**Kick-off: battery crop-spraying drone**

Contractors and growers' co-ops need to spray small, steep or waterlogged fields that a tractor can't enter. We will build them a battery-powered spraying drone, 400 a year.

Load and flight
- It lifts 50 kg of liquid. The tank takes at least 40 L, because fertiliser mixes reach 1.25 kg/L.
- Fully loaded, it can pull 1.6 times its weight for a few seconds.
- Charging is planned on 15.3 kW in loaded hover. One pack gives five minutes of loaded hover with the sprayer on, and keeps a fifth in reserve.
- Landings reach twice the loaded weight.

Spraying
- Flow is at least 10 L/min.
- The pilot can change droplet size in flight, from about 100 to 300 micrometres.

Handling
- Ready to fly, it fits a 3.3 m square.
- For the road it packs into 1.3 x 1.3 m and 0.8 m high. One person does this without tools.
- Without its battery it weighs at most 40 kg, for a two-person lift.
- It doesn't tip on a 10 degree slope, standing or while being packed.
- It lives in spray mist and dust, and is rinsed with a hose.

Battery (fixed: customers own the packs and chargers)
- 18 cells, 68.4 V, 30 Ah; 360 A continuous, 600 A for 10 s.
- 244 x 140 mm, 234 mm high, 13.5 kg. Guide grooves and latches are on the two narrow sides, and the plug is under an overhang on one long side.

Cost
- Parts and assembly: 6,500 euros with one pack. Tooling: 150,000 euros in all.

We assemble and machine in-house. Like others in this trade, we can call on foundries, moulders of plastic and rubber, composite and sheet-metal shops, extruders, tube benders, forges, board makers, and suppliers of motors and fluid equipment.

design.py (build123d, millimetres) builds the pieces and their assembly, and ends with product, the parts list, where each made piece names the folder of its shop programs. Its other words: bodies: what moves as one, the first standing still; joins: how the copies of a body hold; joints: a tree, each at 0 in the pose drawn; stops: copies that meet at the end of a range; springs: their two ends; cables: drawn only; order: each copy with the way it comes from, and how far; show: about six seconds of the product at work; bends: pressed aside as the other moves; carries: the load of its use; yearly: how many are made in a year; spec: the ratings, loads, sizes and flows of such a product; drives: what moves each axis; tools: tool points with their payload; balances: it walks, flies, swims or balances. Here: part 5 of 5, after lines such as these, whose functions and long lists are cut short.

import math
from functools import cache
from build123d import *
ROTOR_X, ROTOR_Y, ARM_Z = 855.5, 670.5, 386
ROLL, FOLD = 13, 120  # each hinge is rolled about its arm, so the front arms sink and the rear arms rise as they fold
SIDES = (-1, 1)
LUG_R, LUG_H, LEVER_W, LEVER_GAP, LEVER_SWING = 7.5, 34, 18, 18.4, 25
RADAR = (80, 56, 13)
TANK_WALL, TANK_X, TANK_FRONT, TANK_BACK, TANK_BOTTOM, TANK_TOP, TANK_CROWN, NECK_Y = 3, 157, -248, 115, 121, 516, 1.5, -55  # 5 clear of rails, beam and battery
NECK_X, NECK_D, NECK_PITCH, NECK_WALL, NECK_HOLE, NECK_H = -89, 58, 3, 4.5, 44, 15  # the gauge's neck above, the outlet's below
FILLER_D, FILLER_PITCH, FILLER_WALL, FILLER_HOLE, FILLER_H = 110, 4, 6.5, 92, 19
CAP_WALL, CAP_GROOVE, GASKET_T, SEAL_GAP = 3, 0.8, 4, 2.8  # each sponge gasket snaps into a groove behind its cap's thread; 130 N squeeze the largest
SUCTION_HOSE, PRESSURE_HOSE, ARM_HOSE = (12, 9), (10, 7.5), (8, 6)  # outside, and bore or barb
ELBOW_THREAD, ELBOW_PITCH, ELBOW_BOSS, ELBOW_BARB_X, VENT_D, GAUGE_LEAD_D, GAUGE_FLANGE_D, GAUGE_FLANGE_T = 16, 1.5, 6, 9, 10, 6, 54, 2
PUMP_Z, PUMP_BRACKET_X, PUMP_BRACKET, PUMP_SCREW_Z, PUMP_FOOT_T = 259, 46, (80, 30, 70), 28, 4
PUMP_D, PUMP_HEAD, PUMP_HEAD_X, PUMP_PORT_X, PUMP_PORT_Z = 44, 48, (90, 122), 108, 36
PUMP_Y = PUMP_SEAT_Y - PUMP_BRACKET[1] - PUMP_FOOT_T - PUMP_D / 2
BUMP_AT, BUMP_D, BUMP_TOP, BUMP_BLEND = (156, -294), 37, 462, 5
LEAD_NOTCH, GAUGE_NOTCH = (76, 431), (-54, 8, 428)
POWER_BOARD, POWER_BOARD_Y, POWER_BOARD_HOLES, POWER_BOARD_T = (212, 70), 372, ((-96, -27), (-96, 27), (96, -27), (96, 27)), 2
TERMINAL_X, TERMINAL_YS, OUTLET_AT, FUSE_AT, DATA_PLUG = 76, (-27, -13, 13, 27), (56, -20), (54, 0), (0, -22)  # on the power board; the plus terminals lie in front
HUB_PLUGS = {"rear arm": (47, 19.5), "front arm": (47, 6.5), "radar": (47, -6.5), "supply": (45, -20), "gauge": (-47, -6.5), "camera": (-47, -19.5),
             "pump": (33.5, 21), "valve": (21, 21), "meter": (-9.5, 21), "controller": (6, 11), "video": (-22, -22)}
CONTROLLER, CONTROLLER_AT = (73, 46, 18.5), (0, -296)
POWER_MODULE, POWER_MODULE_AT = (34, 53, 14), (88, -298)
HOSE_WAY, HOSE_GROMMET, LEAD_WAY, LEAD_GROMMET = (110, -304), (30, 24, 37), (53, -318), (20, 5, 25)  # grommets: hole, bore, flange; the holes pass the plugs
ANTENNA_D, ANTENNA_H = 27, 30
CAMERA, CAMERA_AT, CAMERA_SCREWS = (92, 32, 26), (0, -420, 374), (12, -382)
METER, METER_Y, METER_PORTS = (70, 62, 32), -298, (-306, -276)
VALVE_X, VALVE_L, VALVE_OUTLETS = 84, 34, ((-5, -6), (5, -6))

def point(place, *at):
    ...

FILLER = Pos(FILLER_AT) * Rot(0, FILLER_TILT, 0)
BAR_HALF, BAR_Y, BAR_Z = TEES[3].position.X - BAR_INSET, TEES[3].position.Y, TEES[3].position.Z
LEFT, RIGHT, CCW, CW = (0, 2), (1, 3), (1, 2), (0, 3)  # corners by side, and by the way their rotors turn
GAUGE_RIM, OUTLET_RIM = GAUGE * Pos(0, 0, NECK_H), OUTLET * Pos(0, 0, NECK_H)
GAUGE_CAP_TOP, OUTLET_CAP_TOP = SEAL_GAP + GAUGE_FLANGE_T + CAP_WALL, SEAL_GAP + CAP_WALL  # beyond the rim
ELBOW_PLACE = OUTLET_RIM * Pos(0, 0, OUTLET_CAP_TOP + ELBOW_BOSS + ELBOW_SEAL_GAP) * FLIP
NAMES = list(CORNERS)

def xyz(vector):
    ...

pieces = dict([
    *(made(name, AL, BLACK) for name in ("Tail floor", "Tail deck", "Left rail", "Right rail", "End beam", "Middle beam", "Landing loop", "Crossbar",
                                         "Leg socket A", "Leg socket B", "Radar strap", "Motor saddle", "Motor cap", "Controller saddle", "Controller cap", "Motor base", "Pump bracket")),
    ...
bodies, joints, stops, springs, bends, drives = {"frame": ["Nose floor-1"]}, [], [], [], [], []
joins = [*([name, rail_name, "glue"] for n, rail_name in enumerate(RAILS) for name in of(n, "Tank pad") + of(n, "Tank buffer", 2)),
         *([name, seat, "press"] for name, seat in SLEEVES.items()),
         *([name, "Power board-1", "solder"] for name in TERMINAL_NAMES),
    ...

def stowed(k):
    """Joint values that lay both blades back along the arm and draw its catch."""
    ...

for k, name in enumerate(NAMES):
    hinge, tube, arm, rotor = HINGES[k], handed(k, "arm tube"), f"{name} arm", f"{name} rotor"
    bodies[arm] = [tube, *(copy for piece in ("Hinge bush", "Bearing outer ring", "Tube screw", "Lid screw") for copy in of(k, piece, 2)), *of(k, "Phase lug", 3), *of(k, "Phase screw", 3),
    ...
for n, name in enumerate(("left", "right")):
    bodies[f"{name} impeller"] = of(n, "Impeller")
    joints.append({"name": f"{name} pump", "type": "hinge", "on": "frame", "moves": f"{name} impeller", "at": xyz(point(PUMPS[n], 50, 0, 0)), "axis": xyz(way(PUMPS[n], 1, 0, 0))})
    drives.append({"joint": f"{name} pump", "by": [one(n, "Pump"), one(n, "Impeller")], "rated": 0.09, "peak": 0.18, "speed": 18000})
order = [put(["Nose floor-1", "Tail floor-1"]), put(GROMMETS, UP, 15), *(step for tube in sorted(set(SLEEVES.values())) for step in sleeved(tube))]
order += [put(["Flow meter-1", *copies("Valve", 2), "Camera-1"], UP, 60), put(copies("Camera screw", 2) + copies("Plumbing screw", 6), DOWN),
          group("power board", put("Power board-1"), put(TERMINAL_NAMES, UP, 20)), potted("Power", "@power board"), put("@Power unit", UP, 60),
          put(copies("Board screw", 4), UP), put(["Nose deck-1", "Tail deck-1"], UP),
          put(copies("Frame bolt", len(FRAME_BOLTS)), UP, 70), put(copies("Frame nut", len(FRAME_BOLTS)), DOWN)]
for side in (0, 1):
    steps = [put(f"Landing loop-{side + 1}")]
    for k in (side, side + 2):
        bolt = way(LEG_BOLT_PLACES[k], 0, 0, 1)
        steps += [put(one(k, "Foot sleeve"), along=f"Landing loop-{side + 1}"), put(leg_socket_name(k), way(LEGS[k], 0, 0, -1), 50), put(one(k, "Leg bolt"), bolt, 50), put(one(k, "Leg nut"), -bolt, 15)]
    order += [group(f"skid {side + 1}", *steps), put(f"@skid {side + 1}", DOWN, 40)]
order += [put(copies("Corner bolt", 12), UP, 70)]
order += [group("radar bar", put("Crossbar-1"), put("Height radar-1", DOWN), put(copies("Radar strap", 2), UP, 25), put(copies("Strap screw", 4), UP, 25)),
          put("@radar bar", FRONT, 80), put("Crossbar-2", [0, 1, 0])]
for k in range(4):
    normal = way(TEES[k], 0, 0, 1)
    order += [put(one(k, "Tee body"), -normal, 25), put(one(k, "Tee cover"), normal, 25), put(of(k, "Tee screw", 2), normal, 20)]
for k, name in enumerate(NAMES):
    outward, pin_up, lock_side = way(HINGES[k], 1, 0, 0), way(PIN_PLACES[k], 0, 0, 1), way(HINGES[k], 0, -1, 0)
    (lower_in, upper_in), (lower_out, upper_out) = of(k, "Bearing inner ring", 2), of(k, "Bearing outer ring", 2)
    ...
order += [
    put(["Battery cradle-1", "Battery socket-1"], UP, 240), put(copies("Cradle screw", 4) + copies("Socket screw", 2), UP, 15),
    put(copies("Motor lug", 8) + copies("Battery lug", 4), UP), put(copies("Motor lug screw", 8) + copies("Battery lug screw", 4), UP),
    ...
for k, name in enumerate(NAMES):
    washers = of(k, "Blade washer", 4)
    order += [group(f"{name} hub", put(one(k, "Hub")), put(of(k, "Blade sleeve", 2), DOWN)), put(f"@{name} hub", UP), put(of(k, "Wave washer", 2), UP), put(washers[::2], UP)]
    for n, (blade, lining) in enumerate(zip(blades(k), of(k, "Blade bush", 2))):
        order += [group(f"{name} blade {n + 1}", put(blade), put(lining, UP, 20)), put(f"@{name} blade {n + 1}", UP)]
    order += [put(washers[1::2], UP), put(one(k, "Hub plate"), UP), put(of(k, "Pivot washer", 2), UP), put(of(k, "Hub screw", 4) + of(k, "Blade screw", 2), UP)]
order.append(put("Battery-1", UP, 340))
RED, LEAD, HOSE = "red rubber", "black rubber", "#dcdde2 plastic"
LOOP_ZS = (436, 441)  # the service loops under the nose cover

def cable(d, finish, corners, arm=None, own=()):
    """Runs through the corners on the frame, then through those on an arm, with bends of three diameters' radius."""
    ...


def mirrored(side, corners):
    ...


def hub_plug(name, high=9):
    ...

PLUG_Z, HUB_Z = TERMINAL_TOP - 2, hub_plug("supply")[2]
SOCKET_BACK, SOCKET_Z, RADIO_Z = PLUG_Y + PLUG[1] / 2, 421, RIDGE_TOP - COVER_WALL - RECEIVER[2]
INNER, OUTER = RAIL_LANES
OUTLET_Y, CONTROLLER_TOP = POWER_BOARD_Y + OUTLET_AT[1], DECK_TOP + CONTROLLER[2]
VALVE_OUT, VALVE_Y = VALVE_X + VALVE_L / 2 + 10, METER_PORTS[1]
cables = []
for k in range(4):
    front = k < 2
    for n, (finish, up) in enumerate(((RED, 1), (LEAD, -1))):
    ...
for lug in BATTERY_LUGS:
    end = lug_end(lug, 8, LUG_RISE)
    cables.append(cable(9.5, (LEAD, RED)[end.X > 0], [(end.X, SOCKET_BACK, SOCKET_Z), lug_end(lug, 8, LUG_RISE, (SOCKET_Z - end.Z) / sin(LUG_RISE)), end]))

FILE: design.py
for side in SIDES:
    tail = point(ELBOW_PLACE, side * ELBOW_BARB_X, -24, -7)
    cables += [cable(d, finish, mirrored(side, corners)) for d, finish, corners in (
        (5, LEAD, [(OUTLET_AT[0], OUTLET_Y, PLUG_Z), (OUTLET_AT[0], OUTLET_Y, 400), (126.5, OUTLET_Y, 400), (126.5, 259, 400), (INNER, 237, 400), (INNER, -235, 400), (130, -260, 399.5),
                   (116, -274, 419), (POWER_MODULE_AT[0] + POWER_MODULE[0] / 2, -286, 419)]),  # fused supply to a power module
        (PRESSURE_HOSE[0], HOSE, [(PUMP_PORT_X, PUMP_Y, PUMP_Z + PUMP_PORT_Z), (PUMP_PORT_X, PUMP_Y, ARM_Z), (METER[0] / 2 + 10, METER_PORTS[0], ARM_Z)]),
        (PRESSURE_HOSE[0], HOSE, [(METER[0] / 2 + 10, VALVE_Y, ARM_Z), (VALVE_X - VALVE_L / 2 - 10, VALVE_Y, ARM_Z)]),
        (4, HOSE, [hub_plug("pump"), (*LEAD_WAY, HUB_Z), (*LEAD_WAY, 310), (LEAD_WAY[0], PUMP_Y, PUMP_Z + PUMP_D / 2)]),  # pump
        (3, LEAD, [hub_plug("valve"), (52, -320, HUB_Z + 6), (52, -286, HUB_Z), (54, -280, 397), (VALVE_X - VALVE_L / 2, -279, 397)]),  # valve
        (2, LEAD, [*((x, y, LOOP_ZS[0]) for x, y in ((BUMP_AT[0] - ANTENNA_D / 2, BUMP_AT[1]), (120, BUMP_AT[1]), (120, -386), (100, -386), (100, BUMP_AT[1]), (28, BUMP_AT[1]))),
                   (28, BUMP_AT[1], CONTROLLER_TOP)]))]  # antenna
    cables.append(cable(SUCTION_HOSE[0], HOSE, [tail, tail + Vector(0, -14, 0), (NECK_X + side * 16, -150, 106), *([(PUMP_PORT_X, -228, 112)] if side > 0 else []),
                                   (side * PUMP_PORT_X, PUMP_Y, 118), (side * PUMP_PORT_X, PUMP_Y, PUMP_Z - PUMP_PORT_Z)]))
cables += [cable(d, LEAD, corners) for d, corners in (
    (3, [(0, SOCKET_BACK, SOCKET_Z), (0, POWER_BOARD_Y + DATA_PLUG[1], SOCKET_Z), (0, POWER_BOARD_Y + DATA_PLUG[1], PLUG_Z)]),  # battery's data
    (4, [(POWER_MODULE[0] / 2 - POWER_MODULE_AT[0], -278, 416), (-CONTROLLER[0] / 2, -278, 416)]),  # left power module to flight controller
    (5, [(80, POWER_MODULE_AT[1] - POWER_MODULE[1] / 2, 413.5), (80, -372, 420), hub_plug("supply")]),  # right power module to hub board
    (5, [(HUB_PLUGS["controller"][0], CONTROLLER_AT[1] - CONTROLLER[1] / 2, HUB_Z), hub_plug("controller", 5)]),  # flight controller to hub board
    (3, [(8, -352, RADIO_Z), *((x, y, LOOP_ZS[1]) for x, y in ((8, -352), (8, -332), (132, -332), (132, -311), (8, -311))), (8, -311, CONTROLLER_TOP)]),  # radio link
    (2, [hub_plug("video"), *((x, y, LOOP_ZS[1]) for x, y in (hub_plug("video")[:2], (-128, hub_plug("video")[1]), (-128, -365), (-12, -365))), (-12, -365, RADIO_Z)]),  # video
    (3, [hub_plug("meter"), (HUB_PLUGS["meter"][0], -324, HUB_Z - 2), (-47, -324, 418), (-47, -318, 396), (-METER[0] / 2, -318, 396)]),  # flow meter
    (3, [(-20, CAMERA_SCREWS[1], 372), (-82, -377, 372), (-82, -377, HUB_Z), hub_plug("camera")]),  # camera
    (3, [(RADAR[0] / 2, 14 - BAR_Y, 150), (60, 11 - BAR_Y, BAR_Z), (163, 12.5 - BAR_Y, BAR_Z), (208, -311, 200), (182, -283, 300), (116, -298, 345), (116, -298, 380), (131, -283, 402),
         (131, -283, 425), (126, -371, 425), hub_plug("radar")]))]  # radar: behind the crossbar and the leg
cables.append(cable(2, HOSE, [point(GAUGE_RIM, 0, 0, SEAL_GAP + GAUGE_FLANGE_T), point(GAUGE_RIM, 0, 0, GAUGE_CAP_TOP + 5), point(GAUGE_RIM, 6, -38, GAUGE_CAP_TOP + 1.5), (-80, -112, 515.5),
                              (GAUGE_NOTCH[0], -184, 516.5), (GAUGE_NOTCH[0], -250.5, 480), (GAUGE_NOTCH[0], -252, 420), (-64, -330, 430), (-64, -366, 430), hub_plug("gauge")]))  # level gauge

SPRAYING = {**{f"{name} rotor": 1080 * (1 if k in CCW else -1) for k, name in enumerate(NAMES)}, **{f"{name} atomizer": 2160 for name in NAMES}, "left pump": 1440, "right pump": 1440}
FOLDING = [f"{NAMES[k]} fold" for k in LEFT + RIGHT]  # one side at a time: with both front arms folded and both rear arms out, the mass would stand over the rear feet
STOWING = {joint: value + SPRAYING.get(joint, 0) for k in range(4) for joint, value in stowed(k).items()}

product = {
    "name": "Agricultural spraying drone",
    "yearly": 400,
    "pieces": pieces,
    "bodies": bodies,
    "joins": joins,
    "joints": joints,
    "stops": stops,
    "springs": springs,
    "bends": bends,
    "drives": drives,
    "tools": [{"on": "Tank-1", "at": [0, NECK_Y, 320], "payload_kg": 50}],
    "carries": [{"on": ["Tank-1"], "newtons": 490}],
    "balances": True,
    "cables": cables,
    "order": order,
    "show": [{"move": SPRAYING, "seconds": 2.4, "steady": True}, {"move": STOWING, "seconds": 0.8}, {"move": {f"{name} lock": LEVER_SWING for name in NAMES}, "seconds": 0.3},
             *({"move": {joint: FOLD}, "seconds": 0.7} for joint in FOLDING), {"move": {f"{name} {joint}": 0 for name in NAMES for joint in ("lock", "catch")}, "seconds": 0.3}],
    "spec": {"grams": 45000, "volts": 68.4, "watts": 15300,
             "flows": [{"of": "water", "bar": 0.05, "in": xyz(point(FILLER, 0, 0, FILLER_H - 5)), "out": xyz(point(ELBOW_PLACE, ELBOW_BARB_X, -22, -7)), "bore": 5}]},
}
